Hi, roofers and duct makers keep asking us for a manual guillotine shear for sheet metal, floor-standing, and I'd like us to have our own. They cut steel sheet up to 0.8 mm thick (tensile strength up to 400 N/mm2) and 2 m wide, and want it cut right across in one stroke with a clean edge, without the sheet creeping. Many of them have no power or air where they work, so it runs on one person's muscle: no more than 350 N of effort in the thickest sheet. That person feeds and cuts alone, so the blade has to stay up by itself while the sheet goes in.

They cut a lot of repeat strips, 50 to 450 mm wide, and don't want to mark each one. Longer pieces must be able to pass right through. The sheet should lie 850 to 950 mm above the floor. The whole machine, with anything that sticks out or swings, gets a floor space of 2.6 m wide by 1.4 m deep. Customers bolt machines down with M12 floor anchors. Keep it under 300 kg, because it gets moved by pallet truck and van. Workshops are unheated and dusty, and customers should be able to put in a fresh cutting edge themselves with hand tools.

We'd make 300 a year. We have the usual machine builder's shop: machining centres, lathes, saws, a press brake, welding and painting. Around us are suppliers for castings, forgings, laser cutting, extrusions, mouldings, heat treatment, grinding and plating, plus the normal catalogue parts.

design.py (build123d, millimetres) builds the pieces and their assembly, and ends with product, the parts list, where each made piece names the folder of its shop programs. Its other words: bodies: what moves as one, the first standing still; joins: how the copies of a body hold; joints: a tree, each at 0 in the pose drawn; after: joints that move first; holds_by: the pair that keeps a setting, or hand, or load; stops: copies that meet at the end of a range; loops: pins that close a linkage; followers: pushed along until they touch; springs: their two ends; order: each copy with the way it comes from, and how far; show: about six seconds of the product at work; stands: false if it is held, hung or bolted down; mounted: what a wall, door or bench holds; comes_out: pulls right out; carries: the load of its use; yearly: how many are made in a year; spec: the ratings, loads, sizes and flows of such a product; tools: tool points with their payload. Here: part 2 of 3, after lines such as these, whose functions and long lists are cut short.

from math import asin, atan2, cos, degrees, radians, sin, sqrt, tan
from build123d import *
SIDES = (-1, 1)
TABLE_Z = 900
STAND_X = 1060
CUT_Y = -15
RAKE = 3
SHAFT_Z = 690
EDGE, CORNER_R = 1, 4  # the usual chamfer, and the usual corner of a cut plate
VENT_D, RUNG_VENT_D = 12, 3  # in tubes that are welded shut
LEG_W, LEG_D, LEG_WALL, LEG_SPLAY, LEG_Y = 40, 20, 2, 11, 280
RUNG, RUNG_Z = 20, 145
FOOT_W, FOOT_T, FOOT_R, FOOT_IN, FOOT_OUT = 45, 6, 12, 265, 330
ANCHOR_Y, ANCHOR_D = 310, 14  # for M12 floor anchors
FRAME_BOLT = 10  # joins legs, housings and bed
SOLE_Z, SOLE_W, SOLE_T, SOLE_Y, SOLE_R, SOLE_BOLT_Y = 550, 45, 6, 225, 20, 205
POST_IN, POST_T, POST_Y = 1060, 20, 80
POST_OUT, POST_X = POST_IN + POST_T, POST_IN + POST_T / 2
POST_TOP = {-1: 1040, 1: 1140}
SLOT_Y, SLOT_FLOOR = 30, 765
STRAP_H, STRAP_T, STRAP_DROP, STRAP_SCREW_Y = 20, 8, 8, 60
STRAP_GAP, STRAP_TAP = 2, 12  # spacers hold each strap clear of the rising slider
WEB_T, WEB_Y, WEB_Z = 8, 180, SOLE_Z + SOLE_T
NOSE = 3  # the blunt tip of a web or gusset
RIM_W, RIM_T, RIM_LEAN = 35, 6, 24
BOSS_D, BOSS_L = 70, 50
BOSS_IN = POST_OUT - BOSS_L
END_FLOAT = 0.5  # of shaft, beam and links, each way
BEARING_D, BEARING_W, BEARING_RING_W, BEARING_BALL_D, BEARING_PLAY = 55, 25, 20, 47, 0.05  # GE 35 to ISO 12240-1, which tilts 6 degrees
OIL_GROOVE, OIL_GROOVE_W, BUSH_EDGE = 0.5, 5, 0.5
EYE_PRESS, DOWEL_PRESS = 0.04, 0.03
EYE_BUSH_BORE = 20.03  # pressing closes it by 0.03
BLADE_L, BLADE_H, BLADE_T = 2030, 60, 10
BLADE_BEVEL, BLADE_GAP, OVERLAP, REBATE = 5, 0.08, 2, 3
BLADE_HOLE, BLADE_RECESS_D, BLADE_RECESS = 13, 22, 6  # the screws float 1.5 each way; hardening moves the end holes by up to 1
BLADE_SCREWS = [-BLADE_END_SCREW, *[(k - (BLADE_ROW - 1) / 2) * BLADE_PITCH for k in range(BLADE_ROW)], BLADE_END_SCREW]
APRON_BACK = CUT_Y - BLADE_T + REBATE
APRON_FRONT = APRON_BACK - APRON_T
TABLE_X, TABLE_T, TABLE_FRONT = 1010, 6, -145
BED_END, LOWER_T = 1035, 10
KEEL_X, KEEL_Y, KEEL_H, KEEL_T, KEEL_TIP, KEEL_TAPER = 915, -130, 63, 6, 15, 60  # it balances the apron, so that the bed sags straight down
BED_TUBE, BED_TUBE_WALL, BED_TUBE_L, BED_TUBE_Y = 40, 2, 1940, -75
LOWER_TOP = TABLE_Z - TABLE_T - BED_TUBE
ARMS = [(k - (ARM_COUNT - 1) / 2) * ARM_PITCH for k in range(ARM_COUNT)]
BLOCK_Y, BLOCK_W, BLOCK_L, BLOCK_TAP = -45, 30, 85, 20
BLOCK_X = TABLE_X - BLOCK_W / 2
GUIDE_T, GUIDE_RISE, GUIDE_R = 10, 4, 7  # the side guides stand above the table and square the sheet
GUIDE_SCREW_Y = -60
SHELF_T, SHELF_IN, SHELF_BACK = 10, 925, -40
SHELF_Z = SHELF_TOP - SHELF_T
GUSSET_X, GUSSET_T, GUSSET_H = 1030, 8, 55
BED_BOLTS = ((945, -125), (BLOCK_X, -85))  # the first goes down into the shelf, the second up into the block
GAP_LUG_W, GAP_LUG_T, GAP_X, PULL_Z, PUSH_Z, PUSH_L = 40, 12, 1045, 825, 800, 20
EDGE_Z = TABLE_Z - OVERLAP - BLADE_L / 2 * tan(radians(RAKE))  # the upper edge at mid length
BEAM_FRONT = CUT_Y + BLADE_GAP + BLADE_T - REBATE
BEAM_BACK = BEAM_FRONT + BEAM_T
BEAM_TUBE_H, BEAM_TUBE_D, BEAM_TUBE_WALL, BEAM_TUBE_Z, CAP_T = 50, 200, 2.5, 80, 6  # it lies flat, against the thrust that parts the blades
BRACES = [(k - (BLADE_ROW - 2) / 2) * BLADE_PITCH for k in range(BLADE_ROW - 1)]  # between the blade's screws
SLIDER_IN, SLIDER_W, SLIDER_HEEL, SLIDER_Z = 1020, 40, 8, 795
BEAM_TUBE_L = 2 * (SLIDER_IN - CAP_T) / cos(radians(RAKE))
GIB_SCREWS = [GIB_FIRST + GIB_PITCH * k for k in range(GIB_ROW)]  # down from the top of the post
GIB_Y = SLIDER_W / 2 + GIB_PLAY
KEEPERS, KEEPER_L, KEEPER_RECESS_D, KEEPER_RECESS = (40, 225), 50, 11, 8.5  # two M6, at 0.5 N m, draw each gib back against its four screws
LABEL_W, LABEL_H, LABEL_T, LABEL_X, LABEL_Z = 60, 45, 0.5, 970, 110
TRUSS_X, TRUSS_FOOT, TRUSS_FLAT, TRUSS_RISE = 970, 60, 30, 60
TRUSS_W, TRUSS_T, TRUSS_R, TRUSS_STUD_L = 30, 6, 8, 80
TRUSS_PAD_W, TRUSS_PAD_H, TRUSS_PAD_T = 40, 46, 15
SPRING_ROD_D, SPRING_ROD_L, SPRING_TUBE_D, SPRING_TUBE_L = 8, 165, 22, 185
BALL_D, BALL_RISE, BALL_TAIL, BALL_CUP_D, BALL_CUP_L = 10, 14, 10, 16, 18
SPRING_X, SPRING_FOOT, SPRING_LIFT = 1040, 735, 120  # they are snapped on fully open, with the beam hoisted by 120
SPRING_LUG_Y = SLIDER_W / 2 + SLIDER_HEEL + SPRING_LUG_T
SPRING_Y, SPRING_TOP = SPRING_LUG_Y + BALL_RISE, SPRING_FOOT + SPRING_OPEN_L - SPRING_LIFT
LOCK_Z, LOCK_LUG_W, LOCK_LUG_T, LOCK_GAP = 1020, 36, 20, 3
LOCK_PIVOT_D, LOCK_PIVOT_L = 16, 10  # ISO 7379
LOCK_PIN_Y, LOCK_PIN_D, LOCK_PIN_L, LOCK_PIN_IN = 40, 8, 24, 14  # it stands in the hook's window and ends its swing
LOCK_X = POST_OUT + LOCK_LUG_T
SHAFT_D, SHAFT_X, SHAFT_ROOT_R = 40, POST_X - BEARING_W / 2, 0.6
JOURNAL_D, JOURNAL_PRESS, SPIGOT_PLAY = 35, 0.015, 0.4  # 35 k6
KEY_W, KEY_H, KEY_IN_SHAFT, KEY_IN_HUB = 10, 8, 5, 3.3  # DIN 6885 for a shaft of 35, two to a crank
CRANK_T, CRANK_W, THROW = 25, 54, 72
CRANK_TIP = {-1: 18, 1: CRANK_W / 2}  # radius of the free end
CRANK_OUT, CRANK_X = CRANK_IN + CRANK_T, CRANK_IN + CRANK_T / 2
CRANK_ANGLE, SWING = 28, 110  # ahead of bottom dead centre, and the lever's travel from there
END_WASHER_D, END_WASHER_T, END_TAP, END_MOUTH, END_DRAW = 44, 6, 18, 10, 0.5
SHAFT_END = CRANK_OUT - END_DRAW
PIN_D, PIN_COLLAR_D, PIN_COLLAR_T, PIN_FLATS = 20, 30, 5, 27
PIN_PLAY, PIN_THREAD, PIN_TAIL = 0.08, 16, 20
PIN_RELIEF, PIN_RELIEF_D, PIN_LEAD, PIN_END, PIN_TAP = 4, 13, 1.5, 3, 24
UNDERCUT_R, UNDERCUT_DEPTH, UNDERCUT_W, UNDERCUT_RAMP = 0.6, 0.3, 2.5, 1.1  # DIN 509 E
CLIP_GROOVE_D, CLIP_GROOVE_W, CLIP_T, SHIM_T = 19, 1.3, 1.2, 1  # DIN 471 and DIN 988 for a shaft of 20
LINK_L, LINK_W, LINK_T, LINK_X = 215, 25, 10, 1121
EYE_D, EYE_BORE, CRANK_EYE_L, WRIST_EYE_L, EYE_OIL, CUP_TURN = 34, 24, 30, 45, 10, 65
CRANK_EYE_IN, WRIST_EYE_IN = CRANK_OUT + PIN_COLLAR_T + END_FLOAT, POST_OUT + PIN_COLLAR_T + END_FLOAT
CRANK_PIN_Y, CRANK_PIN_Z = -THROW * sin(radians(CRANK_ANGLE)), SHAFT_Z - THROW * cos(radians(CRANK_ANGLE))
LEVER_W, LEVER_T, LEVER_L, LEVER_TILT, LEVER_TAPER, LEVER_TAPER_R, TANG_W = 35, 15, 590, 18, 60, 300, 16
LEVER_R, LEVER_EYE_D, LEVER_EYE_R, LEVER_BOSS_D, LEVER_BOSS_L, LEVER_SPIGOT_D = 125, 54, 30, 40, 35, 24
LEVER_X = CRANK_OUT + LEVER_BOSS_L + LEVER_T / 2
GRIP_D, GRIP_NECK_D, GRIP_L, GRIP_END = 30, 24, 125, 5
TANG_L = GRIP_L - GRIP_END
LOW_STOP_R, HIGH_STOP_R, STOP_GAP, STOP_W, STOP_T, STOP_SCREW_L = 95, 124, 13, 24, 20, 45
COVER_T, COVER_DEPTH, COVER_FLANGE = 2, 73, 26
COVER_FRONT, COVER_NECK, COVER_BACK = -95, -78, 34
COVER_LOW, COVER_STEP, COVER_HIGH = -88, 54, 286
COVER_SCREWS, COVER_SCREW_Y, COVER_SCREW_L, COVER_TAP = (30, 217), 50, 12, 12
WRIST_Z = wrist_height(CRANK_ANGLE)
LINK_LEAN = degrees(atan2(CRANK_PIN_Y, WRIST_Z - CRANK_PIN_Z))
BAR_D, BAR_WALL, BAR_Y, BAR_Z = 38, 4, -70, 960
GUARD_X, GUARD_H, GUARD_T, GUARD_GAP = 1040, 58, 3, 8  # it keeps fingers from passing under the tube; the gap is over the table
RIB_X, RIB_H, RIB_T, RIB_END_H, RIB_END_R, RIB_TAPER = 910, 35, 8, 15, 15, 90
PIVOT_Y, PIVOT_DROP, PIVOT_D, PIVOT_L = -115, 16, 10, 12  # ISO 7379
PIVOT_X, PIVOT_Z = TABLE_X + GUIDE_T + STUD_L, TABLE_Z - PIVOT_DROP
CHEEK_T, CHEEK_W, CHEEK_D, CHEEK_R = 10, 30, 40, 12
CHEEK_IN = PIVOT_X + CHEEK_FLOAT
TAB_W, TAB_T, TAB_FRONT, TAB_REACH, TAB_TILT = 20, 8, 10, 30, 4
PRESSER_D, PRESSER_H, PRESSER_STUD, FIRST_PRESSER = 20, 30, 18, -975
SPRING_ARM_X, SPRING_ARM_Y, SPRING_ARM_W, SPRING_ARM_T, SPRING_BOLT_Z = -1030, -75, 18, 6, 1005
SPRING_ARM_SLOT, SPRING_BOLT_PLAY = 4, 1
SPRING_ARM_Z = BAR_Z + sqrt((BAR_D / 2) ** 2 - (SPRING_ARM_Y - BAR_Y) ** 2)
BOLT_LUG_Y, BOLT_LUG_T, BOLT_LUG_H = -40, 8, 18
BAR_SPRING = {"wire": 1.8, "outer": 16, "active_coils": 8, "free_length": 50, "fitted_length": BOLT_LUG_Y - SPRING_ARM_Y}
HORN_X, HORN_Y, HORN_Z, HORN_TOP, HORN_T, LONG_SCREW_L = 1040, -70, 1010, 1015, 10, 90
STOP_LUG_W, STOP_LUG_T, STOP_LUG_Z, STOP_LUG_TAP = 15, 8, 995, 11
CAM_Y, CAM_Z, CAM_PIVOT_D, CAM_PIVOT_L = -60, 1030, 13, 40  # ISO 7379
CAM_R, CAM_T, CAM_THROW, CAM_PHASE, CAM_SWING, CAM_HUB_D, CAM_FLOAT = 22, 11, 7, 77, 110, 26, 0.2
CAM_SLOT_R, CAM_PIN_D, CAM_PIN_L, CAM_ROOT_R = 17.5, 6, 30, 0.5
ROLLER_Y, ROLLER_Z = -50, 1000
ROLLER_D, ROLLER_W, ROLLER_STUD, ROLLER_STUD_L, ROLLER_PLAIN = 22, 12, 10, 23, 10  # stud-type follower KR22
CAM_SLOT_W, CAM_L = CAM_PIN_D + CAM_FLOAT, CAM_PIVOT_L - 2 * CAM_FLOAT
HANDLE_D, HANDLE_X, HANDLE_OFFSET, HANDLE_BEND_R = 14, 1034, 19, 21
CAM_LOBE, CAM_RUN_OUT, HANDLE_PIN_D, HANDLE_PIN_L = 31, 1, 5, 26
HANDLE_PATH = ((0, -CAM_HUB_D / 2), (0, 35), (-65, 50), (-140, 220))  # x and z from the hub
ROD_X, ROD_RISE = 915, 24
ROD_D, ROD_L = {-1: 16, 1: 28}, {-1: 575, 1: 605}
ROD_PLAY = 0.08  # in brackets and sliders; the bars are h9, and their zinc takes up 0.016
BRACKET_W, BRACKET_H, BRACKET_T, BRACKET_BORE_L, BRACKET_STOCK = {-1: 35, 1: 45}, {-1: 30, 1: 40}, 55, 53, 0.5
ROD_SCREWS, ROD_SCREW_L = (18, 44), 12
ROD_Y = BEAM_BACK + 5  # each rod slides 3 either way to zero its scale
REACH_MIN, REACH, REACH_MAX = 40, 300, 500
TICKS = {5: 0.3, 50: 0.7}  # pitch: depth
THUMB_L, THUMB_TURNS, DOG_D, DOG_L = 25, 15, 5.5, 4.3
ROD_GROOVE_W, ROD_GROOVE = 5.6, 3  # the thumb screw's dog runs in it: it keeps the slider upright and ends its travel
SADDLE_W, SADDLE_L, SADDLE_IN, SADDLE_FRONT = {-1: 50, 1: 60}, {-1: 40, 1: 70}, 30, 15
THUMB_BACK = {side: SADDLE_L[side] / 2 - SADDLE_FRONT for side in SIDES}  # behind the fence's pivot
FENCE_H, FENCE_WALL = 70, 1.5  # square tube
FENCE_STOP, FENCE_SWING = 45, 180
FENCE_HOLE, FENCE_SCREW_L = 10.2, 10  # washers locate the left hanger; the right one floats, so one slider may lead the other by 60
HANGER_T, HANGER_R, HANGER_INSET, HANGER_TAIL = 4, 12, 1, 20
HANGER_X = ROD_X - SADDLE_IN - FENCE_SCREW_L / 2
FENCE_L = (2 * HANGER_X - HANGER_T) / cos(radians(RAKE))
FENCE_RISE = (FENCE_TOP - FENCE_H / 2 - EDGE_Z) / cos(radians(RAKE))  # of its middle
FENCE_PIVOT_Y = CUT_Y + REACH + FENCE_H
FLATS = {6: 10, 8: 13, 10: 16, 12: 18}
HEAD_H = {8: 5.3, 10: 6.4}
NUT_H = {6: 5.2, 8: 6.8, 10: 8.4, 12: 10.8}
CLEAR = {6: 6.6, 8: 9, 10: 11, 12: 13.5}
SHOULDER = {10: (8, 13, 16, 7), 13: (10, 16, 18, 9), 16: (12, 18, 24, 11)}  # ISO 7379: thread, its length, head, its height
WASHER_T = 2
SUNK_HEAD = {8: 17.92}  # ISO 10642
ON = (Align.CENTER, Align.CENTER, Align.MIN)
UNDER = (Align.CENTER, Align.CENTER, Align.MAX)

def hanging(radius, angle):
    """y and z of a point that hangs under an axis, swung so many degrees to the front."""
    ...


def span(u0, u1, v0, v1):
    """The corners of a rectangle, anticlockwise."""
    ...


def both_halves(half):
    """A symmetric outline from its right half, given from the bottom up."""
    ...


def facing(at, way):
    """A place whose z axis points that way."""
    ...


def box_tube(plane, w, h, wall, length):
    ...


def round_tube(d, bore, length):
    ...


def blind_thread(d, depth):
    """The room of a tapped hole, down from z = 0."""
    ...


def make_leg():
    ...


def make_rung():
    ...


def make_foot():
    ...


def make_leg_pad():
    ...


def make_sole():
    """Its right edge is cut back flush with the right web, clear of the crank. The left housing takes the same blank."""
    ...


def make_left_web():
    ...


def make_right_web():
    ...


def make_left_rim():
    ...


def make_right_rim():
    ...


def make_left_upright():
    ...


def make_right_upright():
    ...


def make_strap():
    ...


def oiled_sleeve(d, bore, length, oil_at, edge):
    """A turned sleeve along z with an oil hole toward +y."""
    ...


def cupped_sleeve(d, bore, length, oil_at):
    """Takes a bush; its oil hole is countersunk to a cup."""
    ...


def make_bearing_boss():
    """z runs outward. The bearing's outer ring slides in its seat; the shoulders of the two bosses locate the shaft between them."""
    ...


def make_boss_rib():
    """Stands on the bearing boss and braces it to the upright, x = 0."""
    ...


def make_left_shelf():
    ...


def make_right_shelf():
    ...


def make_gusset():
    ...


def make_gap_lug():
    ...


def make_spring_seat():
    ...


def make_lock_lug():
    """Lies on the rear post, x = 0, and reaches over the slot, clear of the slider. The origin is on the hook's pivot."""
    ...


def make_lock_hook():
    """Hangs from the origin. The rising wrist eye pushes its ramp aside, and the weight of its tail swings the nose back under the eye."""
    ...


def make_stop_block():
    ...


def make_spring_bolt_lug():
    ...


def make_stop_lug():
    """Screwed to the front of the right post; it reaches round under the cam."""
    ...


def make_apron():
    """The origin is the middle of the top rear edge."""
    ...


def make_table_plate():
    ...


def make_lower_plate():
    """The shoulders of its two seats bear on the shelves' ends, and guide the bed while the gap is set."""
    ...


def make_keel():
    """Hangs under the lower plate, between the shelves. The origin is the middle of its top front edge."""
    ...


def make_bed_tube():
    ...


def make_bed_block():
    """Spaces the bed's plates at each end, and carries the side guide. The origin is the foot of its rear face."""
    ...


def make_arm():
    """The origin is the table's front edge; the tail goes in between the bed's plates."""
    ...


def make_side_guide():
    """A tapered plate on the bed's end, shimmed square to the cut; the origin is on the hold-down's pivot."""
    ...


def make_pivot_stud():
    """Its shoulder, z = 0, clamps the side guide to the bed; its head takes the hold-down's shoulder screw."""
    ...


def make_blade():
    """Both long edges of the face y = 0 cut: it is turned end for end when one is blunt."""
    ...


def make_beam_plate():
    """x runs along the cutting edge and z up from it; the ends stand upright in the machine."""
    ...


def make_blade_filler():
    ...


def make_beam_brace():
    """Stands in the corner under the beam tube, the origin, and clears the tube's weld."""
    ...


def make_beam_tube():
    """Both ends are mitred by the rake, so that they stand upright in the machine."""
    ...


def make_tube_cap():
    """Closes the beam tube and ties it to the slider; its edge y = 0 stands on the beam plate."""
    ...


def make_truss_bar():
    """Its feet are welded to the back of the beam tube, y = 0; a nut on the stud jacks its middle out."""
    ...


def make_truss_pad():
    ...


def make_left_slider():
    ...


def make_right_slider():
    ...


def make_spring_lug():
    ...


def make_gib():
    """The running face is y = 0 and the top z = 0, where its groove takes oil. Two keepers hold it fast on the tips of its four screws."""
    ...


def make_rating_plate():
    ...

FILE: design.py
# ======== Drive
def make_cross_shaft():
    """Solid bar along x, so that the far crank lags little under load. The keyways face up and down."""
    r = (JOURNAL_D + JOURNAL_PRESS) / 2
    with BuildPart() as shaft:
        with BuildSketch() as profile:
            Polygon(*both_halves([(SHAFT_END, 0), (SHAFT_END, r), (SHAFT_X, r), (SHAFT_X, SHAFT_D / 2)]), align=None)
            fillet(profile.vertices().group_by(Axis.Y)[1].sort_by(Axis.X)[1:3], SHAFT_ROOT_R)
        revolve(axis=Axis.X)
        rings = shaft.edges().filter_by(GeomType.CIRCLE).sort_by(Axis.X)
        chamfer([rings[0], rings[-1]], EDGE)
        for way in SIDES:
            with BuildSketch(Plane.XY.offset(way * (JOURNAL_D / 2 - KEY_IN_SHAFT))):
                with GridLocations(2 * CRANK_OUT, 0, 2, 1):
                    SlotCenterToCenter(2 * CRANK_T, KEY_W)
            extrude(amount=way * KEY_H, mode=Mode.SUBTRACT)
        with Locations(*[facing((side * SHAFT_END, 0, 0), (side, 0, 0)) for side in SIDES]):
            add(blind_thread(8, END_TAP), mode=Mode.SUBTRACT)
            Cone(0, END_MOUTH / 2, END_MOUTH / 2, align=UNDER, mode=Mode.SUBTRACT)
    return shaft.part


def crank(length, tip):
    """Hangs from the shaft's axis, x."""
    taper = (CRANK_W / 2 - tip) / length
    flank = [(r * sqrt(1 - taper**2), z - r * taper) for r, z in ((tip, -length), (CRANK_W / 2, 0))]
    with BuildPart() as arm:
        with BuildSketch(Plane.YZ):
            with BuildLine():
                a, b, c, d = both_halves(flank)
                Line(a, b)
                ThreePointArc(b, (0, CRANK_W / 2), c)
                Line(c, d)
                ThreePointArc(d, (0, -length - tip), a)
            make_face()
            Circle(JOURNAL_D / 2, mode=Mode.SUBTRACT)
            Rectangle(KEY_W, JOURNAL_D + 2 * KEY_IN_HUB, mode=Mode.SUBTRACT)
            with Locations((0, -THROW)):
                Circle(PIN_THREAD / 2, mode=Mode.SUBTRACT)  # M16
        extrude(amount=CRANK_T / 2, both=True)
    return arm.part


def make_left_crank():
    return crank(THROW, CRANK_TIP[-1])


def make_right_crank():
    with BuildPart() as arm:
        add(crank(LEVER_R, CRANK_TIP[1]))
        with Locations(facing((0, 0, -LEVER_R), (1, 0, 0))):
            Hole(LEVER_SPIGOT_D / 2)
    return arm.part


def make_lever_boss():
    """Carries the lever outside the link. z runs outward from the crank's face; each spigot is welded on both sides."""
    with BuildPart() as boss:
        with Locations((0, 0, -CRANK_T)):
            Cylinder((LEVER_SPIGOT_D - SPIGOT_PLAY) / 2, CRANK_T + LEVER_BOSS_L + LEVER_T, align=ON)
        chamfer(boss.edges().filter_by(GeomType.CIRCLE), 2 * EDGE)
        Cylinder(LEVER_BOSS_D / 2, LEVER_BOSS_L, align=ON)
    return boss.part


def make_lever():
    """A flat bar from its eye, the origin, toward -y; it narrows to a tang for the grip."""
    neck = LEVER_L - TANG_L
    half = [(LEVER_W / 2, 0), (LEVER_W / 2, neck - LEVER_TAPER), (TANG_W / 2, neck), (TANG_W / 2, LEVER_L)]
    with BuildPart() as lever:
        with BuildSketch(Plane.YZ) as outline:
            Polygon(*[(-along, across) for across, along in both_halves(half)], align=None)
            fillet(outline.vertices().group_by(Axis.X)[2], LEVER_TAPER_R)
            fillet(outline.vertices().group_by(Axis.X)[0], CORNER_R)
            Circle(LEVER_EYE_D / 2)
            fillet([v for v in outline.vertices() if -LEVER_EYE_D < v.X < 0], LEVER_EYE_R)
            Circle(LEVER_SPIGOT_D / 2, mode=Mode.SUBTRACT)
        extrude(amount=LEVER_T / 2, both=True)
    return lever.part


def make_end_washer():
    with BuildPart() as washer:
        Cylinder(END_WASHER_D / 2, END_WASHER_T, align=ON)
        chamfer(washer.edges().filter_by(GeomType.CIRCLE).sort_by(Axis.Z)[-1], EDGE)
        with Locations((0, 0, END_WASHER_T)):
            CounterSinkHole(CLEAR[8] / 2, SUNK_HEAD[8] / 2, counter_sink_angle=90)  # ISO 10642 M8
    return washer.part


def clip_seat(eye_length):
    return PIN_COLLAR_T + END_FLOAT + eye_length + SHIM_T


def link_pin(eye_length):
    """Screwed in up to its collar, z = 0, to 160 N m; the eye runs between the collar and a shim with a circlip."""
    groove, r = clip_seat(eye_length), (PIN_D - PIN_PLAY) / 2
    with BuildPart() as pin:
        Cylinder(PIN_THREAD / 2, PIN_TAIL, align=UNDER)
        Cylinder(r, groove + CLIP_GROOVE_W + PIN_END, align=ON)
        chamfer(pin.edges().filter_by(GeomType.CIRCLE).sort_by(Axis.Z)[0], PIN_LEAD)
        chamfer(pin.edges().filter_by(GeomType.CIRCLE).sort_by(Axis.Z)[-1], EDGE)
        with BuildSketch():
            Circle(PIN_COLLAR_D / 2)
            Rectangle(PIN_FLATS, PIN_COLLAR_D + 1, mode=Mode.INTERSECT)
        extrude(amount=PIN_COLLAR_T)
        with BuildSketch(Plane.XZ):
            Polygon(*span(CLIP_GROOVE_D / 2, PIN_D, groove, groove + CLIP_GROOVE_W), align=None)
            with Locations((r, PIN_COLLAR_T)):
                Polygon((-UNDERCUT_DEPTH, 0), (UNDERCUT_DEPTH, 0), (UNDERCUT_DEPTH, UNDERCUT_W + UNDERCUT_RAMP), (-UNDERCUT_DEPTH, UNDERCUT_W - UNDERCUT_RAMP), align=None)
            with Locations((PIN_THREAD / 2, -PIN_RELIEF / 2)):
                SlotOverall(PIN_RELIEF, PIN_THREAD - PIN_RELIEF_D, rotation=90)
        revolve(axis=Axis.Z, mode=Mode.SUBTRACT)
        fillet(pin.edges().filter_by(GeomType.CIRCLE).filter_by_position(Axis.Z, PIN_COLLAR_T - 0.1, PIN_COLLAR_T + 0.1).sort_by(SortBy.RADIUS)[0], UNDERCUT_R)
    return pin.part


def make_crank_pin():
    return link_pin(CRANK_EYE_L)


def make_wrist_pin():
    return link_pin(WRIST_EYE_L)


def make_link_bar():
    with BuildPart() as bar:
        with BuildSketch(Plane.YZ):
            Rectangle(LINK_W, LINK_L, align=(Align.CENTER, Align.MIN))
            with Locations((0, 0), (0, LINK_L)):
                Circle(EYE_D / 2, mode=Mode.SUBTRACT)
        extrude(amount=LINK_T / 2, both=True)
    return bar.part


def make_crank_eye():
    return cupped_sleeve(EYE_D, EYE_BORE, CRANK_EYE_L, EYE_OIL)


def make_wrist_eye():
    return cupped_sleeve(EYE_D, EYE_BORE, WRIST_EYE_L, EYE_OIL)


def eye_bush(length):
    with BuildPart() as bush:
        add(oiled_sleeve(EYE_BORE + EYE_PRESS, EYE_BUSH_BORE, length, EYE_OIL, BUSH_EDGE))
        with Locations((0, 0, EYE_OIL)):
            Cylinder(EYE_BUSH_BORE / 2 + OIL_GROOVE, OIL_GROOVE_W, mode=Mode.SUBTRACT)
    return bush.part


def make_crank_bush():
    return eye_bush(CRANK_EYE_L)


def make_wrist_bush():
    return eye_bush(WRIST_EYE_L)


def make_link_cover():
    """Folded sheet, welded at its corners. The origin is abreast of the shaft, on the left post's outer face."""
    def outline(grow):
        front, neck, back = COVER_FRONT - grow, COVER_NECK - grow, COVER_BACK + grow
        low, step, high = COVER_LOW - grow, COVER_STEP + grow, COVER_HIGH + grow
        return [(front, low), (back, low), (back, high), (neck, high), (neck, step), (front, step)]

    with BuildPart() as cover:
        with BuildSketch(Plane.YZ):
            Polygon(*outline(COVER_T), align=None)
        extrude(amount=-COVER_DEPTH)
        with BuildSketch(Plane.YZ):
            Polygon(*outline(0), align=None)
        extrude(amount=COVER_T - COVER_DEPTH, mode=Mode.SUBTRACT)
        with BuildSketch(Plane.YZ):
            Polygon(*span(COVER_BACK, COVER_BACK + COVER_T + COVER_FLANGE, COVER_LOW, COVER_HIGH), align=None)
            with Locations(*[(COVER_SCREW_Y, z) for z in COVER_SCREWS]):
                Circle(CLEAR[6] / 2, mode=Mode.SUBTRACT)
        extrude(amount=-COVER_T)
        with Locations((0, 0, COVER_HIGH)):
            Box(2 * STRAP_GAP, 2 * SLOT_Y, 4 * COVER_T, mode=Mode.SUBTRACT)  # clears the rising slider
    return cover.part


# ======== Hold-down
def make_hold_down_tube():
    return round_tube(BAR_D, BAR_D - 2 * BAR_WALL, 2 * CHEEK_IN)


def make_rib():
    """Stiffens the tube, to which it is stitch-welded."""
    with BuildPart() as rib:
        with BuildSketch(Plane.XZ) as outline:
            Polygon(*both_halves([(RIB_X, 0), (RIB_X, RIB_END_H), (RIB_X - RIB_TAPER, RIB_H)]), align=None)
            fillet(outline.vertices().group_by(Axis.Y)[1], RIB_END_R)
        extrude(amount=RIB_T / 2, both=True)
    return rib.part


def make_front_guard():
    """Hangs on the front of the tube, to which it is stitch-welded. The origin is the middle of its lower rear edge."""
    with BuildPart() as guard:
        with BuildSketch(Plane.XZ):
            RectangleRounded(2 * GUARD_X, GUARD_H, CORNER_R, align=(Align.CENTER, Align.MIN))
        extrude(amount=GUARD_T)
    return guard.part


def make_cheek():
    """Caps the tube and reaches down and forward to the pivot, which is the origin."""
    y, z, r = BAR_Y - PIVOT_Y, BAR_Z - PIVOT_Z, CHEEK_D / 2
    back, front = y + r, y + r - CHEEK_W
    with BuildPart() as cheek:
        with BuildSketch(Plane.YZ) as outline:
            Polygon((0, -CHEEK_R), (back, -CHEEK_R), (back, z), (front, z), (front, CHEEK_R), (0, CHEEK_R), align=None)
            fillet([v for v in outline.vertices() if v.X > 0 and v.Y < z], CHEEK_R)
            Circle(CHEEK_R)
            with Locations((y, z)):
                Circle(r)
                Circle(VENT_D / 2, mode=Mode.SUBTRACT)
            Circle(PIVOT_D / 2, mode=Mode.SUBTRACT)
        extrude(amount=CHEEK_T / 2, both=True)
    return cheek.part


def make_horn():
    """Sits on the tube, whose axis is the origin. It carries the cam roller, and its front edge meets the clearance screw."""
    roller = ROLLER_Y - BAR_Y, ROLLER_Z - BAR_Z
    front, back, top = HORN_Y - BAR_Y, roller[0] + ROLLER_D / 2, HORN_TOP - BAR_Z
    with BuildPart() as horn:
        with BuildSketch(Plane.YZ) as outline:
            Polygon((front, 0), (BAR_D / 2 + NOSE, 0), (back, top / 2), (back, top), (front, top), align=None)
            fillet(outline.vertices().group_by(Axis.Y)[-1].sort_by(Axis.X)[-1], CHEEK_R)
            Circle(BAR_D / 2, mode=Mode.SUBTRACT)
            with Locations(roller):
                Circle(ROLLER_STUD / 2, mode=Mode.SUBTRACT)
        extrude(amount=HORN_T / 2, both=True)
    return horn.part


def make_tab():
    with BuildPart() as tab:
        with BuildSketch() as outline:
            Polygon(*span(-TAB_W / 2, TAB_W / 2, -TAB_REACH - TAB_FRONT, TAB_W / 2), align=None)
            fillet(outline.vertices(), CORNER_R)
        extrude(amount=TAB_T)
        Hole(3)  # M6
    return tab.part


def make_spring_arm():
    """Stands on the tube; the spring's bolt passes its slot, which sinks as the hold-down rocks."""
    with BuildPart() as arm:
        with BuildSketch(Plane.XZ):
            Polygon(*span(-SPRING_ARM_W / 2, SPRING_ARM_W / 2, SPRING_ARM_Z - SPRING_BOLT_Z, SPRING_ARM_SLOT), align=None)
            with Locations((0, SPRING_ARM_SLOT)):
                Circle(SPRING_ARM_W / 2)
            with Locations((0, SPRING_ARM_SLOT / 2)):
                SlotCenterToCenter(SPRING_ARM_SLOT, CLEAR[8], rotation=90, mode=Mode.SUBTRACT)
        extrude(amount=SPRING_ARM_T)
    return arm.part


def make_hold_down_spring():
    return round_tube(BAR_SPRING["outer"], BAR_SPRING["outer"] - 2 * BAR_SPRING["wire"], BAR_SPRING["fitted_length"])


def cam_hub():
    """The hub's outline about the pivot, with the lobe that takes the handle."""
    with BuildSketch() as outline:
        Circle(CAM_HUB_D / 2)
        Rectangle(CAM_LOBE, CAM_HUB_D, align=(Align.MIN, Align.CENTER))
        fillet(outline.vertices().group_by(Axis.X)[-1], CORNER_R)
    return outline.sketch


def make_clamp_cam():
    """The origin is the pivot, on the face next to the post. The arc slot ends its travel past centre."""
    with BuildPart() as cam:
        with BuildSketch(Plane.YZ):
            Circle(2 * CAM_R)
            with BuildLine(mode=Mode.PRIVATE):
                path = ThreePointArc(*[hanging(CAM_SLOT_R, CAM_PHASE + k * CAM_SWING / 2) for k in (-1, 0, 1)])
            SlotArc(path, CAM_SLOT_W, mode=Mode.SUBTRACT)
        extrude(amount=-CAM_T)
        extrude(Plane.YZ.offset(-CAM_T) * cam_hub(), amount=CAM_T - CAM_L)
        root = cam.faces().filter_by(Plane.YZ).sort_by(Axis.X)[1].inner_wires().sort_by(SortBy.LENGTH)[-1]
        fillet(root.edges(), CAM_ROOT_R)
        with BuildPart(mode=Mode.SUBTRACT) as waste:  # leaves the track, with a run-out for the wheel
            with BuildSketch(Plane.YZ):
                Circle(3 * CAM_R)
                with Locations(hanging(CAM_THROW, CAM_PHASE)):
                    Circle(CAM_R, mode=Mode.SUBTRACT)
            extrude(amount=-CAM_T - CAM_RUN_OUT)
            fillet(waste.edges().group_by(Axis.X)[0].sort_by(SortBy.RADIUS)[0], CAM_ROOT_R)
        for y, d in ((0, CAM_PIVOT_D), (HANDLE_OFFSET, HANDLE_PIN_D)):
            with Locations(facing((-CAM_L, y, 0), (-1, 0, 0))):
                Hole(d / 2)
        with Locations((HANDLE_X - POST_IN + CAM_FLOAT, HANDLE_OFFSET, 0)):
            Hole(HANDLE_D / 2)
    return cam.part


def make_clamp_handle():
    with BuildPart() as handle:
        with BuildLine() as path:
            FilletPolyline(*[(x, 0, z) for x, z in HANDLE_PATH], radius=HANDLE_BEND_R)
        with BuildSketch(Plane.XY.offset(HANDLE_PATH[0][1])):
            Circle(HANDLE_D / 2)
        sweep(path=path.line)
        chamfer(handle.faces().filter_by(GeomType.PLANE).edges(), EDGE)
        with Locations(facing((0, 0, 0), (1, 0, 0))):
            Hole(HANDLE_PIN_D / 2)
    return handle.part


# ======== Back gauge
def gauge_bracket(side):
    """Stands on the beam plate, y = 0, and is bored there. It takes the rod's plain end, which is slid until its scale reads true."""
    half, bore = BRACKET_H[side] / 2, (ROD_D[side] + ROD_PLAY) / 2
    inner = side * (half - BRACKET_W[side])
    with BuildPart() as bracket:
        with BuildSketch(Plane.XZ):
            Polygon(*span(inner, side * half, -half, half), align=None)
        extrude(amount=-BRACKET_T)
        with Locations(facing((0, BRACKET_T, 0), (0, 1, 0))):
            CounterBoreHole(ROD_D[side] / 2 - BRACKET_STOCK, bore, BRACKET_BORE_L)
        with Locations(*[facing((inner, y, 0), (-side, 0, 0)) for y in ROD_SCREWS]):
            Hole(4, abs(inner))  # M8 set screws
    return bracket.part


def make_gauge_bracket():
    return gauge_bracket(-1)


def make_right_gauge_bracket():
    return gauge_bracket(1)


def on_rod(reach, back):
    """The place along a gauge rod that lies so far behind the fence's pivot at that reach."""
    return FENCE_PIVOT_Y + reach - REACH + back - ROD_Y


def ticks(side, pitch):
    """Where the slider's back stands when the reach is a multiple of the pitch."""
    return [on_rod(reach, SADDLE_L[side] - SADDLE_FRONT) for reach in range(REACH_MAX, REACH_MIN - 1, -pitch)]


def groove_ends(side):
    """The centres of the groove's round ends, which the dog meets at the least and the greatest reach."""
    play = (ROD_GROOVE_W - DOG_D) / 2
    return on_rod(REACH_MIN + play, THUMB_BACK[side]), on_rod(REACH_MAX - play, THUMB_BACK[side])


def gauge_rod(side):
    """z runs back from the end in the bracket. The ticks face +y, toward the machine's middle, and the groove -y."""
    r, (near, far) = ROD_D[side] / 2, groove_ends(side)
    with BuildPart() as rod:
        Cylinder(r, ROD_L[side], align=ON)
        chamfer(rod.edges().filter_by(GeomType.CIRCLE), EDGE)
        with BuildSketch(Plane.XZ.offset(r - ROD_GROOVE)):
            with Locations((0, (near + far) / 2)):
                SlotCenterToCenter(far - near, ROD_GROOVE_W, rotation=90)
        extrude(amount=r, mode=Mode.SUBTRACT)
        for pitch, depth in TICKS.items():
            with BuildSketch(Plane.YZ):
                with Locations(*[(r - depth, z) for z in ticks(side, pitch)]):
                    Polygon((0, 0), (1, -1), (1, 1), align=None)
            extrude(amount=r, both=True, mode=Mode.SUBTRACT)
    return rod.part


def make_gauge_rod():
    return gauge_rod(-1)


def make_right_gauge_rod():
    return gauge_rod(1)


FENCE_SCREWS = {-1: [0], 1: [0, FENCE_STOP]}  # behind the pivot


def gauge_slider(side):
    """The origin is on the rod, abreast of the fence's pivot."""
    inner, outer, half = -side * SADDLE_IN, side * (SADDLE_W[side] - SADDLE_IN), BRACKET_H[side] / 2
    with BuildPart() as block:
        with BuildSketch(Plane.XZ.offset(SADDLE_FRONT)):
            Polygon(*span(inner, outer, -half, half), align=None)
            Circle((ROD_D[side] + ROD_PLAY) / 2, mode=Mode.SUBTRACT)
        extrude(amount=-SADDLE_L[side])
        with Locations(*[facing((inner, y, 0), (-side, 0, 0)) for y in FENCE_SCREWS[side]]):
            Hole(4, SADDLE_IN)  # M8 for the shoulder screws
        with Locations(facing((outer, THUMB_BACK[side], 0), (side, 0, 0))):
            Hole(4, abs(outer))  # M8 for the thumb screw
    return block.part


def make_left_gauge_slider():
    return gauge_slider(-1)


def make_right_gauge_slider():
    return gauge_slider(1)


def make_fence():
    """It lies level. Both ends are mitred by the rake, so that the hangers stand square to the line of their pivots."""
    with BuildPart() as fence:
        add(box_tube(Plane.YZ, FENCE_H, FENCE_H, FENCE_WALL, FENCE_L + FENCE_H))
        for end in SIDES:
            mitre = (end * cos(radians(RAKE)), 0, end * sin(radians(RAKE)))
            split(bisect_by=Plane((end * FENCE_L / 2, 0, 0), z_dir=mitre), keep=Keep.BOTTOM)
    return fence.part


def hanger(side):
    """Caps the fence, just behind its face, and reaches up to the pivot, the origin.
    The right one's rear shoulder bears up against the stop; swung over, its front shoulder lies on it."""
    middle = FENCE_RISE - side * FENCE_L / 2 * sin(radians(RAKE)) - ROD_RISE
    front, low, high, shoulder = HANGER_INSET - FENCE_H, middle - FENCE_H / 2 + HANGER_INSET, middle + FENCE_H / 2, -PIVOT_D / 2
    tail = FENCE_STOP + PIVOT_D
    rear = [(HANGER_R, high), (tail, shoulder - HANGER_TAIL), (tail, shoulder)] if side > 0 else [(HANGER_R, 0), (0, shoulder)]
    with BuildPart() as plate:
        with BuildSketch(Plane.YZ) as outline:
            Polygon((front, shoulder), (front, low), (HANGER_R, low), *rear, align=None)
            fillet([v for v in outline.vertices() if v.center().length > 2 * HANGER_R], 2 * FENCE_WALL - HANGER_INSET)
            Circle(HANGER_R)
            fillet([v for v in outline.vertices() if v.Y < shoulder / 2 and v.center().length < 2 * HANGER_R], HANGER_R)
            Circle(FENCE_HOLE / 2, mode=Mode.SUBTRACT)
            with Locations((-FENCE_H / 2, middle)):
                Circle(VENT_D / 2, mode=Mode.SUBTRACT)
        extrude(amount=HANGER_T / 2, both=True)
    return plate.part


def make_left_hanger():
    return hanger(-1)


def make_right_hanger():
    return hanger(1)


# ======== Bought parts
def hexagon(flats, height):
    """A head or nut blank on z = 0, with its corners turned off."""
    corner = flats / sqrt(3) + 0.1
    drop = (corner - flats / 2) * tan(radians(30))
    with BuildPart() as blank:
        with BuildSketch():
            RegularPolygon(flats / 2, 6, major_radius=False, rotation=30)
        extrude(amount=height)
        with BuildSketch(Plane.XZ):
            Polygon((0, 0), (flats / 2 - 0.1, 0), (corner, drop), (corner, height - drop), (flats / 2 - 0.1, height), (0, height), align=None)
        revolve(axis=Axis.Z, mode=Mode.INTERSECT)
    return blank.part


def socket(flats, top, depth):
    with BuildPart() as recess:
        with BuildSketch(Plane.XY.offset(top)):
            RegularPolygon(flats / 2, 6, major_radius=False)
        extrude(amount=-depth)
    return recess.part


def shank(d, length):
    with BuildPart() as rod:
        Cylinder(d / 2, length, align=UNDER)
        chamfer(rod.edges().filter_by(GeomType.CIRCLE).sort_by(Axis.Z)[0], 0.6)
    return rod.part


def make_hex_bolt(d, length):  # ISO 4017
    with BuildPart() as bolt:
        add(hexagon(FLATS[d], HEAD_H[d]))
        add(shank(d, length))
    return bolt.part


def make_nut(d, thin=False):  # ISO 4032, or ISO 4035 if thin
    with BuildPart() as nut:
        add(hexagon(FLATS[d], d / 2 if thin else NUT_H[d]))
        Hole(d / 2)
    return nut.part


def make_washer():  # ISO 7089 M10
    return round_tube(20, 10.5, WASHER_T)


def make_shim():  # DIN 988
    return round_tube(28, PIN_D + 0.1, SHIM_T)


def make_strap_spacer():  # ISO 8738
    return round_tube(15, 8.1, STRAP_GAP)


def make_cap_screw(length, d=8):  # ISO 4762
    with BuildPart() as screw:
        Cylinder(FLATS[d] / 2, d, align=ON)
        chamfer(screw.edges().filter_by(GeomType.CIRCLE).sort_by(Axis.Z)[-1], 0.7)
        add(shank(d, length))
        add(socket(d / 2 + 2, d, 0.55 * d), mode=Mode.SUBTRACT)
    return screw.part


def make_blade_screw():  # ISO 7380 M10 x 16
    with BuildPart() as screw:
        with BuildSketch(Plane.XZ):
            with BuildLine():
                rim = Polyline((3.5, 5.5), (0, 5.5), (0, 0), (8.75, 0), (8.75, 0.8))
                RadiusArc(rim @ 0, rim @ 1, 10)
            make_face()
        revolve(axis=Axis.Z)
        add(shank(10, 16))
        add(socket(6, 5.5, 3.3), mode=Mode.SUBTRACT)
    return screw.part


def make_countersunk_screw(d, length):  # ISO 10642
    with BuildPart() as screw:
        Cone(d / 2, 1.12 * d, 0.62 * d, align=UNDER)
        add(shank(d, length))
        add(socket(d / 2 + 1, 0, 0.44 * d), mode=Mode.SUBTRACT)
    return screw.part


def make_set_screw(d, length):  # ISO 4026
    with BuildPart() as screw:
        add(shank(d, length))
        add(socket(d / 2, 0, 4.5), mode=Mode.SUBTRACT)
    return screw.part


def make_shoulder_screw(d, length):  # ISO 7379; the shoulder stands on z = 0
    thread, tail, head_d, head_h = SHOULDER[d]
    with BuildPart() as screw:
        with Locations((0, 0, length)):
            Cylinder(head_d / 2, head_h, align=ON)
        chamfer(screw.edges().filter_by(GeomType.CIRCLE).sort_by(Axis.Z)[-1], 0.8)
        Cylinder(d / 2 - 0.02, length, align=ON)
        add(shank(thread, tail))
        add(socket(d // 2, length + head_h, 4.5), mode=Mode.SUBTRACT)
    return screw.part


def make_thumb_screw():  # DIN 464 M8 with a dog point; without its knurl
    with BuildPart() as screw:
        with Locations((0, 0, 12)):
            Cylinder(15, 6, align=ON)
        chamfer(screw.edges().filter_by(GeomType.CIRCLE), 0.6)
        Cylinder(8, 12, align=ON)
        add(shank(8, THUMB_L - DOG_L))
        Cylinder(DOG_D / 2, THUMB_L, align=UNDER)
    return screw.part


def make_spring_pin(d, length):  # ISO 8752, as sprung into its hole; without its slit
    return round_tube(d + DOWEL_PRESS, 0.6 * d, length)


def make_bearing_inner_ring():
    with BuildPart() as ring:
        with BuildSketch(Plane.XZ) as section:
            Polygon(*span(JOURNAL_D / 2, BEARING_D / 2, -BEARING_W / 2, BEARING_W / 2), align=None)
            chamfer(section.vertices().group_by(Axis.X)[0], SHAFT_ROOT_R)
            Circle(BEARING_BALL_D / 2, mode=Mode.INTERSECT)
        revolve(axis=Axis.Z)
    return ring.part


def make_bearing_outer_ring():
    with BuildPart() as ring:
        with BuildSketch(Plane.XZ) as section:
            Polygon(*span(JOURNAL_D / 2, BEARING_D / 2, -BEARING_RING_W / 2, BEARING_RING_W / 2), align=None)
            chamfer(section.vertices().group_by(Axis.X)[-1], EDGE)
            Circle((BEARING_BALL_D + BEARING_PLAY) / 2, mode=Mode.SUBTRACT)
        revolve(axis=Axis.Z)
    return ring.part


def make_ball_stud():
    """Its shoulder is z = 0."""
    with BuildPart() as stud:
        add(hexagon(FLATS[8], 4))
        Cylinder(3, BALL_RISE, align=ON)
        with Locations((0, 0, BALL_RISE)):
            Sphere(BALL_D / 2)
        add(shank(8, BALL_TAIL))
    return stud.part


def spring_end(d, length):
    """A rod or tube along z, on the cup that snaps over a ball stud from behind. The origin is the ball's centre."""
    with BuildPart() as end:
        with BuildSketch(Plane.XZ.offset(BALL_D / 2)):
            Circle(BALL_CUP_D / 2)
            Rectangle(BALL_D, BALL_CUP_L, align=(Align.CENTER, Align.MIN))
        extrude(amount=-(BALL_D + BALL_CUP_D) / 2)
        with Locations(facing((0, 0, 0), (0, -1, 0))):
            Sphere(BALL_D / 2, mode=Mode.SUBTRACT)
            Cylinder(BALL_D / 2 - 0.3, BALL_D, align=ON, mode=Mode.SUBTRACT)
        with Locations((0, 0, BALL_CUP_L)):
            Cylinder(d / 2, length, align=ON)
    return end.part


def make_gas_spring_rod():
    return spring_end(SPRING_ROD_D, SPRING_ROD_L)


def make_gas_spring_tube():
    with BuildPart() as tube:
        add(spring_end(SPRING_TUBE_D, SPRING_TUBE_L))
        fillet(tube.edges().filter_by(GeomType.CIRCLE).group_by(SortBy.RADIUS)[-1], 2)
        with Locations((0, 0, BALL_CUP_L + SPRING_TUBE_L)):
            Hole(SPRING_ROD_D / 2 + 0.05, SPRING_ROD_L)
    return tube.part


def make_dowel():  # ISO 8734
    with BuildPart() as pin:
        Cylinder(CAM_PIN_D / 2, CAM_PIN_L, align=ON)
        chamfer(pin.edges().filter_by(GeomType.CIRCLE), 0.6)
    return pin.part


def make_key():  # DIN 6885 B
    with BuildPart() as key:
        Box(CRANK_T, KEY_W, KEY_H, align=UNDER)
    return key.part


def make_clip(groove, outside, thickness, mouth):  # DIN 471, open toward -y; without its lugs
    with BuildPart() as clip:
        with BuildSketch():
            Circle(outside / 2)
            Circle(groove / 2, mode=Mode.SUBTRACT)
            Rectangle(mouth, outside, align=(Align.CENTER, Align.MAX), mode=Mode.SUBTRACT)
        extrude(amount=thickness)
    return clip.part


def make_cam_roller():
    """Stud-type needle roller 22 x 12; z = 0 bears on the horn."""
    with BuildPart() as roller:
        with Locations((0, 0, 0.6)):
            Cylinder(ROLLER_D / 2, ROLLER_W, align=ON)
        chamfer(roller.edges().filter_by(GeomType.CIRCLE), 0.3)
        Cylinder(8.75, ROLLER_W + 1.2, align=ON)
        add(shank(ROLLER_STUD, ROLLER_STUD_L))
    return roller.part


def make_rubber_foot():
    with BuildPart() as foot:
        Cylinder(PRESSER_D / 2, PRESSER_H, align=UNDER)
        fillet(foot.edges().filter_by(GeomType.CIRCLE).sort_by(Axis.Z)[0], 2)
        Cylinder(3, PRESSER_STUD, align=ON)
    return foot.part


def make_grip():
    """It swells toward its end, and is stretched over the tang."""
    with BuildPart() as grip:
        Cone(GRIP_NECK_D / 2, GRIP_D / 2, GRIP_L, align=ON)
        fillet(grip.edges().filter_by(GeomType.CIRCLE).sort_by(Axis.Z)[-1], 8)
        Box(LEVER_T - 0.5, TANG_W - 0.5, TANG_L, align=ON, mode=Mode.SUBTRACT)
    return grip.part


# ======== Places
UP, DOWN, FRONT, BACK, LEFT, RIGHT = (0, 0, 1), (0, 0, -1), (0, -1, 0), (0, 1, 0), (-1, 0, 0), (1, 0, 0)
BEAM = Pos(0, 0, EDGE_Z) * Rot(0, -RAKE, 0)
BEAM_TUBE = Pos(0, BEAM_BACK, BEAM_TUBE_Z) * BEAM
TRUSS = BEAM_TUBE * Pos(0, BEAM_TUBE_D, 0)
SHAFT = Pos(0, 0, SHAFT_Z) * Rot(-CRANK_ANGLE, 0, 0)
LEVER = SHAFT * Pos(LEVER_X, 0, -LEVER_R) * Rot(CRANK_ANGLE - LEVER_TILT, 0, 0)
LINK = Pos(0, CRANK_PIN_Y, CRANK_PIN_Z) * Rot(LINK_LEAN, 0, 0)

BLADES = [Pos(0, CUT_Y, TABLE_Z - BLADE_H / 2) * Rot(0, 0, 180), BEAM * Pos(0, CUT_Y + BLADE_GAP, BLADE_H / 2)]  # lower, upper
TABS = Pos(0, BAR_Y, BAR_Z) * Rot(TAB_TILT, 0, 0) * Pos(0, TAB_REACH, -BAR_D / 2 - TAB_T)
CORNERS = [Pos(side * STAND_X, 0, 0) * Rot(0, 0, turn) for side in SIDES for turn in (0, 180)]  # front, then rear
RIMS = {side: [Pos(side * (POST_OUT - RIM_W / 2), 0, 0) * Rot(0, 0, turn) for turn in (0, 180)] for side in SIDES}  # rear, then front
STOPS = [SHAFT * Rot(-turn, 0, 0) * facing((CRANK_X, way[1] * CRANK_W / 2, -radius), way)
         for turn, way, radius in ((0, BACK, LOW_STOP_R), (SWING, FRONT, HIGH_STOP_R))]
GIB_AXES, KEEPER_AXES = [[facing((side * POST_X, 0, POST_TOP[side] - drop), (0, end, 0)) for end in SIDES for side in SIDES for drop in drops]
                         for drops in (GIB_SCREWS, KEEPERS)]
STRAP_SEATS = [facing((side * POST_OUT, end * STRAP_SCREW_Y, POST_TOP[side] - STRAP_DROP), (side, 0, 0)) for side in SIDES for end in SIDES]


def pair(x, y, z, left=(0, 0, 0)):
    """The left and the right place; the left copy is turned as given."""
    return [Pos(-x, y, z) * Rot(*left), Pos(x, y, z)]


def outward(x, y, z):
    """The left and the right place, each with z pointing out of the machine and y up."""
    return [Plane((side * x, y, z), x_dir=(0, side, 0), z_dir=(side, 0, 0)).location for side in SIDES]


def toward(way, x, y, z):
    """The left and the right place, both with z pointing that way."""
    return [facing((side * x, y, z), way) for side in SIDES]


def along_edge(side):
    """The way along the upper edge, toward that side."""
    return side * cos(radians(RAKE)), 0, side * sin(radians(RAKE))


def at_rod(side, y):
    """A place on a gauge rod's axis, which leans with the beam."""
    return BEAM * Pos(side * ROD_X, y, ROD_RISE)


def beside_rod(side, y, out):
    """A place so far outside a gauge rod's axis, or inside if negative, with z pointing away from it."""
    return at_rod(side, y) * facing((side * out, 0, 0), (side * out, 0, 0))


PIN_ENDS = [*outward(CRANK_EYE_IN + CRANK_EYE_L, CRANK_PIN_Y, CRANK_PIN_Z), *outward(WRIST_EYE_IN + WRIST_EYE_L, 0, WRIST_Z)]
THUMBS = {side: beside_rod(side, FENCE_PIVOT_Y + THUMB_BACK[side], ROD_D[side] / 2 - ROD_GROOVE + THUMB_L) for side in SIDES}
RODS = {side: at_rod(side, ROD_Y) * facing((0, 0, 0), BACK) * Rot(0, 0, 90 * side) for side in SIDES}
HANGERS = {side: BEAM * Pos(side * HANGER_X, FENCE_PIVOT_Y, ROD_RISE) for side in SIDES}

if __name__ == "__main__":
    def copies(piece, places, frame=Location()):
        return [frame * place * piece for place in places]

    assembly = Compound(children=[
        *copies(make_leg(), [c * Pos(0, -LEG_Y, FOOT_T) * Rot(-LEG_SPLAY, 0, 0) for c in CORNERS]),  # Leg
        *copies(make_rung(), pair(STAND_X, 0, RUNG_Z)),  # Rung
        *copies(make_foot(), [c * Pos(0, -ANCHOR_Y, 0) for c in CORNERS]),  # Foot
        *copies(make_leg_pad(), [c * Pos(0, -SOLE_BOLT_Y, SOLE_Z) for c in CORNERS]),  # Leg pad
        *copies(make_washer(), [c * Pos(0, -SOLE_BOLT_Y, WEB_Z) for c in CORNERS]),  # Leg washer
        *copies(make_hex_bolt(FRAME_BOLT, 20), [c * Pos(0, -SOLE_BOLT_Y, WEB_Z + WASHER_T) for c in CORNERS]),  # Leg bolt
        *copies(make_sole(), pair(STAND_X, 0, SOLE_Z)),  # Sole
        Pos(-POST_OUT + WEB_T / 2, 0, SHAFT_Z) * make_left_web(),  # Left web-1
        Pos(POST_OUT - WEB_T / 2, 0, SHAFT_Z) * make_right_web(),  # Right web-1
        *copies(make_left_rim(), [c * Pos(0, 0, SHAFT_Z) for c in RIMS[-1]]),  # Left rim
        *copies(make_right_rim(), [c * Pos(0, WEB_Y, WEB_Z) * Rot(RIM_LEAN, 0, 0) for c in RIMS[1]]),  # Right rim
        Pos(-POST_X, 0, SHAFT_Z) * make_left_upright(),  # Left upright-1
        Pos(POST_X, 0, SHAFT_Z) * make_right_upright(),  # Right upright-1
        *copies(make_strap(), [Pos(side * (POST_OUT + STRAP_GAP + STRAP_T / 2), 0, POST_TOP[side] - STRAP_DROP) for side in SIDES]),  # Strap
        *copies(make_strap_spacer(), STRAP_SEATS),  # Strap spacer
        *copies(make_hex_bolt(8, 20), [seat * Pos(0, 0, STRAP_GAP + STRAP_T) for seat in STRAP_SEATS]),  # Strap screw
        *copies(make_bearing_boss(), outward(BOSS_IN, 0, SHAFT_Z)),  # Bearing boss
        *copies(make_boss_rib(), pair(POST_IN, 0, SHAFT_Z + BOSS_D / 2, (0, 0, 180))),  # Boss rib
        *copies(make_bearing_outer_ring(), outward(POST_X, 0, SHAFT_Z)),  # Bearing outer ring
        *copies(make_bearing_inner_ring(), outward(POST_X, 0, SHAFT_Z)),  # Bearing inner ring
        Pos(-POST_IN, SHELF_BACK, SHELF_Z) * make_left_shelf(),  # Left shelf-1
        Pos(POST_IN, SHELF_BACK, SHELF_Z) * make_right_shelf(),  # Right shelf-1
        *copies(make_gusset(), pair(GUSSET_X, SHELF_BACK - GAP_LUG_T, SHELF_Z)),  # Gusset
        *copies(make_gap_lug(), pair(POST_IN, SHELF_BACK - GAP_LUG_T / 2, SHELF_Z, (0, 0, 180))),  # Gap lug
        *copies(make_spring_seat(), [Pos(side * SPRING_X, SPRING_LUG_Y, SPRING_FOOT) * Rot(0, -90 * side, 0) for side in SIDES]),  # Spring seat
        Pos(POST_OUT, 0, LOCK_Z) * make_lock_lug(),  # Lock lug-1
        Pos(LOCK_X + LOCK_PIVOT_L / 2, 0, LOCK_Z) * make_lock_hook(),  # Lock hook-1
        facing((LOCK_X, 0, LOCK_Z), RIGHT) * make_shoulder_screw(LOCK_PIVOT_D, LOCK_PIVOT_L),  # Lock screw-1
        facing((LOCK_X - LOCK_PIN_IN, LOCK_PIN_Y, LOCK_Z), RIGHT) * make_spring_pin(LOCK_PIN_D, LOCK_PIN_L),  # Lock pin-1
        *copies(make_stop_block(), [stop * Pos(0, 0, STOP_GAP) for stop in STOPS]),  # Stop block
        *copies(make_hex_bolt(10, STOP_SCREW_L), [stop * Pos(0, 0, STOP_SCREW_L) for stop in STOPS]),  # Stop screw
        *copies(make_nut(10), [stop * Pos(0, 0, STOP_GAP + STOP_T) for stop in STOPS]),  # Stop nut
        Pos(SPRING_ARM_X, BOLT_LUG_Y, SPRING_BOLT_Z) * make_spring_bolt_lug(),  # Spring bolt lug-1
        Pos(HORN_X, -POST_Y, HORN_Z) * make_stop_lug(),  # Stop lug-1
        facing((POST_X, -POST_Y - STOP_LUG_T, STOP_LUG_Z), FRONT) * make_cap_screw(16),  # Lug screw-1
        Pos(0, APRON_BACK, TABLE_Z) * make_apron(),  # Apron-1
        Pos(0, APRON_FRONT, TABLE_Z) * make_table_plate(),  # Table plate-1
        Pos(0, APRON_FRONT, LOWER_TOP) * make_lower_plate(),  # Lower plate-1
        Pos(0, KEEL_Y, LOWER_TOP - LOWER_T) * make_keel(),  # Keel-1
        Pos(0, BED_TUBE_Y, LOWER_TOP + BED_TUBE / 2) * make_bed_tube(),  # Bed tube-1
        *copies(make_bed_block(), pair(BLOCK_X, BLOCK_Y, LOWER_TOP)),  # Bed block
        *copies(make_arm(), [Pos(x, TABLE_FRONT, TABLE_Z) for x in ARMS]),  # Arm
        *copies(make_side_guide(), pair(TABLE_X + GUIDE_T / 2, PIVOT_Y, PIVOT_Z)),  # Side guide
        *copies(make_hex_bolt(8, 25), outward(TABLE_X + GUIDE_T, GUIDE_SCREW_Y, PIVOT_Z)),  # Guide screw
        *copies(make_pivot_stud(), outward(TABLE_X + GUIDE_T, PIVOT_Y, PIVOT_Z)),  # Pivot stud
        *copies(make_hex_bolt(FRAME_BOLT, 35), toward(DOWN, *BED_BOLTS[1], SHELF_Z - WASHER_T)),  # Bed bolt
        *copies(make_washer(), toward(DOWN, *BED_BOLTS[1], SHELF_Z) + pair(*BED_BOLTS[0], LOWER_TOP)),  # Bed washer
        *copies(make_hex_bolt(FRAME_BOLT, 20), pair(*BED_BOLTS[0], LOWER_TOP + WASHER_T)),  # Shelf bolt
        *copies(make_cap_screw(30), toward(FRONT, GAP_X, SHELF_BACK - GAP_LUG_T, PULL_Z)),  # Pull screw
        *copies(make_cap_screw(PUSH_L), toward(FRONT, GAP_X, APRON_FRONT - PUSH_L, PUSH_Z)),  # Push screw
        *copies(make_blade(), BLADES),  # Blade
        *copies(make_blade_screw(), [blade * facing((x, BLADE_RECESS, 0), FRONT) for blade in BLADES for x in BLADE_SCREWS]),  # Blade screw
        BEAM * Pos(0, BEAM_FRONT, 0) * make_beam_plate(),  # Beam plate-1
        BEAM * Pos(0, BEAM_FRONT, 0) * make_blade_filler(),  # Blade filler-1
        BEAM_TUBE * Pos(0, BEAM_TUBE_D / 2, 0) * make_beam_tube(),  # Beam tube-1
        *copies(make_beam_brace(), [Pos(x, 0, -BEAM_TUBE_H / 2) for x in BRACES], BEAM_TUBE),  # Beam brace
        *copies(make_tube_cap(), [Pos(side * BEAM_TUBE_L / 2, 0, 0) * Rot(0, RAKE, 0) * Pos(side * CAP_T / 2, 0, 0) for side in SIDES], BEAM_TUBE),  # Tube cap
        TRUSS * make_truss_bar(),  # Truss bar-1
        TRUSS * make_truss_pad(),  # Truss pad-1
        TRUSS * facing((0, TRUSS_STUD_L + 1, 0), BACK) * shank(12, TRUSS_STUD_L),  # Truss stud-1
        *copies(make_nut(12), [facing((0, y, 0), BACK) for y in (TRUSS_PAD_T, TRUSS_RISE - NUT_H[12], TRUSS_RISE + TRUSS_T)], TRUSS),  # Truss nut
        Pos(-POST_OUT, 0, SLIDER_Z) * make_left_slider(),  # Left slider-1
        Pos(POST_OUT, 0, SLIDER_Z) * make_right_slider(),  # Right slider-1
        *copies(make_spring_lug(), pair(SPRING_X, SPRING_LUG_Y, SPRING_TOP)),  # Spring lug
        BEAM * Pos(LABEL_X, BEAM_FRONT, LABEL_Z) * make_rating_plate(),  # Rating plate-1
        *copies(make_ball_stud(), [place for z in (SPRING_FOOT, SPRING_TOP) for place in toward(BACK, SPRING_X, SPRING_LUG_Y, z)]),  # Ball stud
        *copies(make_gas_spring_rod(), pair(SPRING_X, SPRING_Y, SPRING_FOOT)),  # Gas spring rod
        *copies(make_gas_spring_tube(), [place * Rot(0, 180, 0) for place in pair(SPRING_X, SPRING_Y, SPRING_TOP)]),  # Gas spring tube
        *copies(make_gib(), [Pos(side * POST_X, end * GIB_Y, POST_TOP[side]) * Rot(0, 0, 90 - 90 * end) for end in SIDES for side in SIDES]),  # Gib
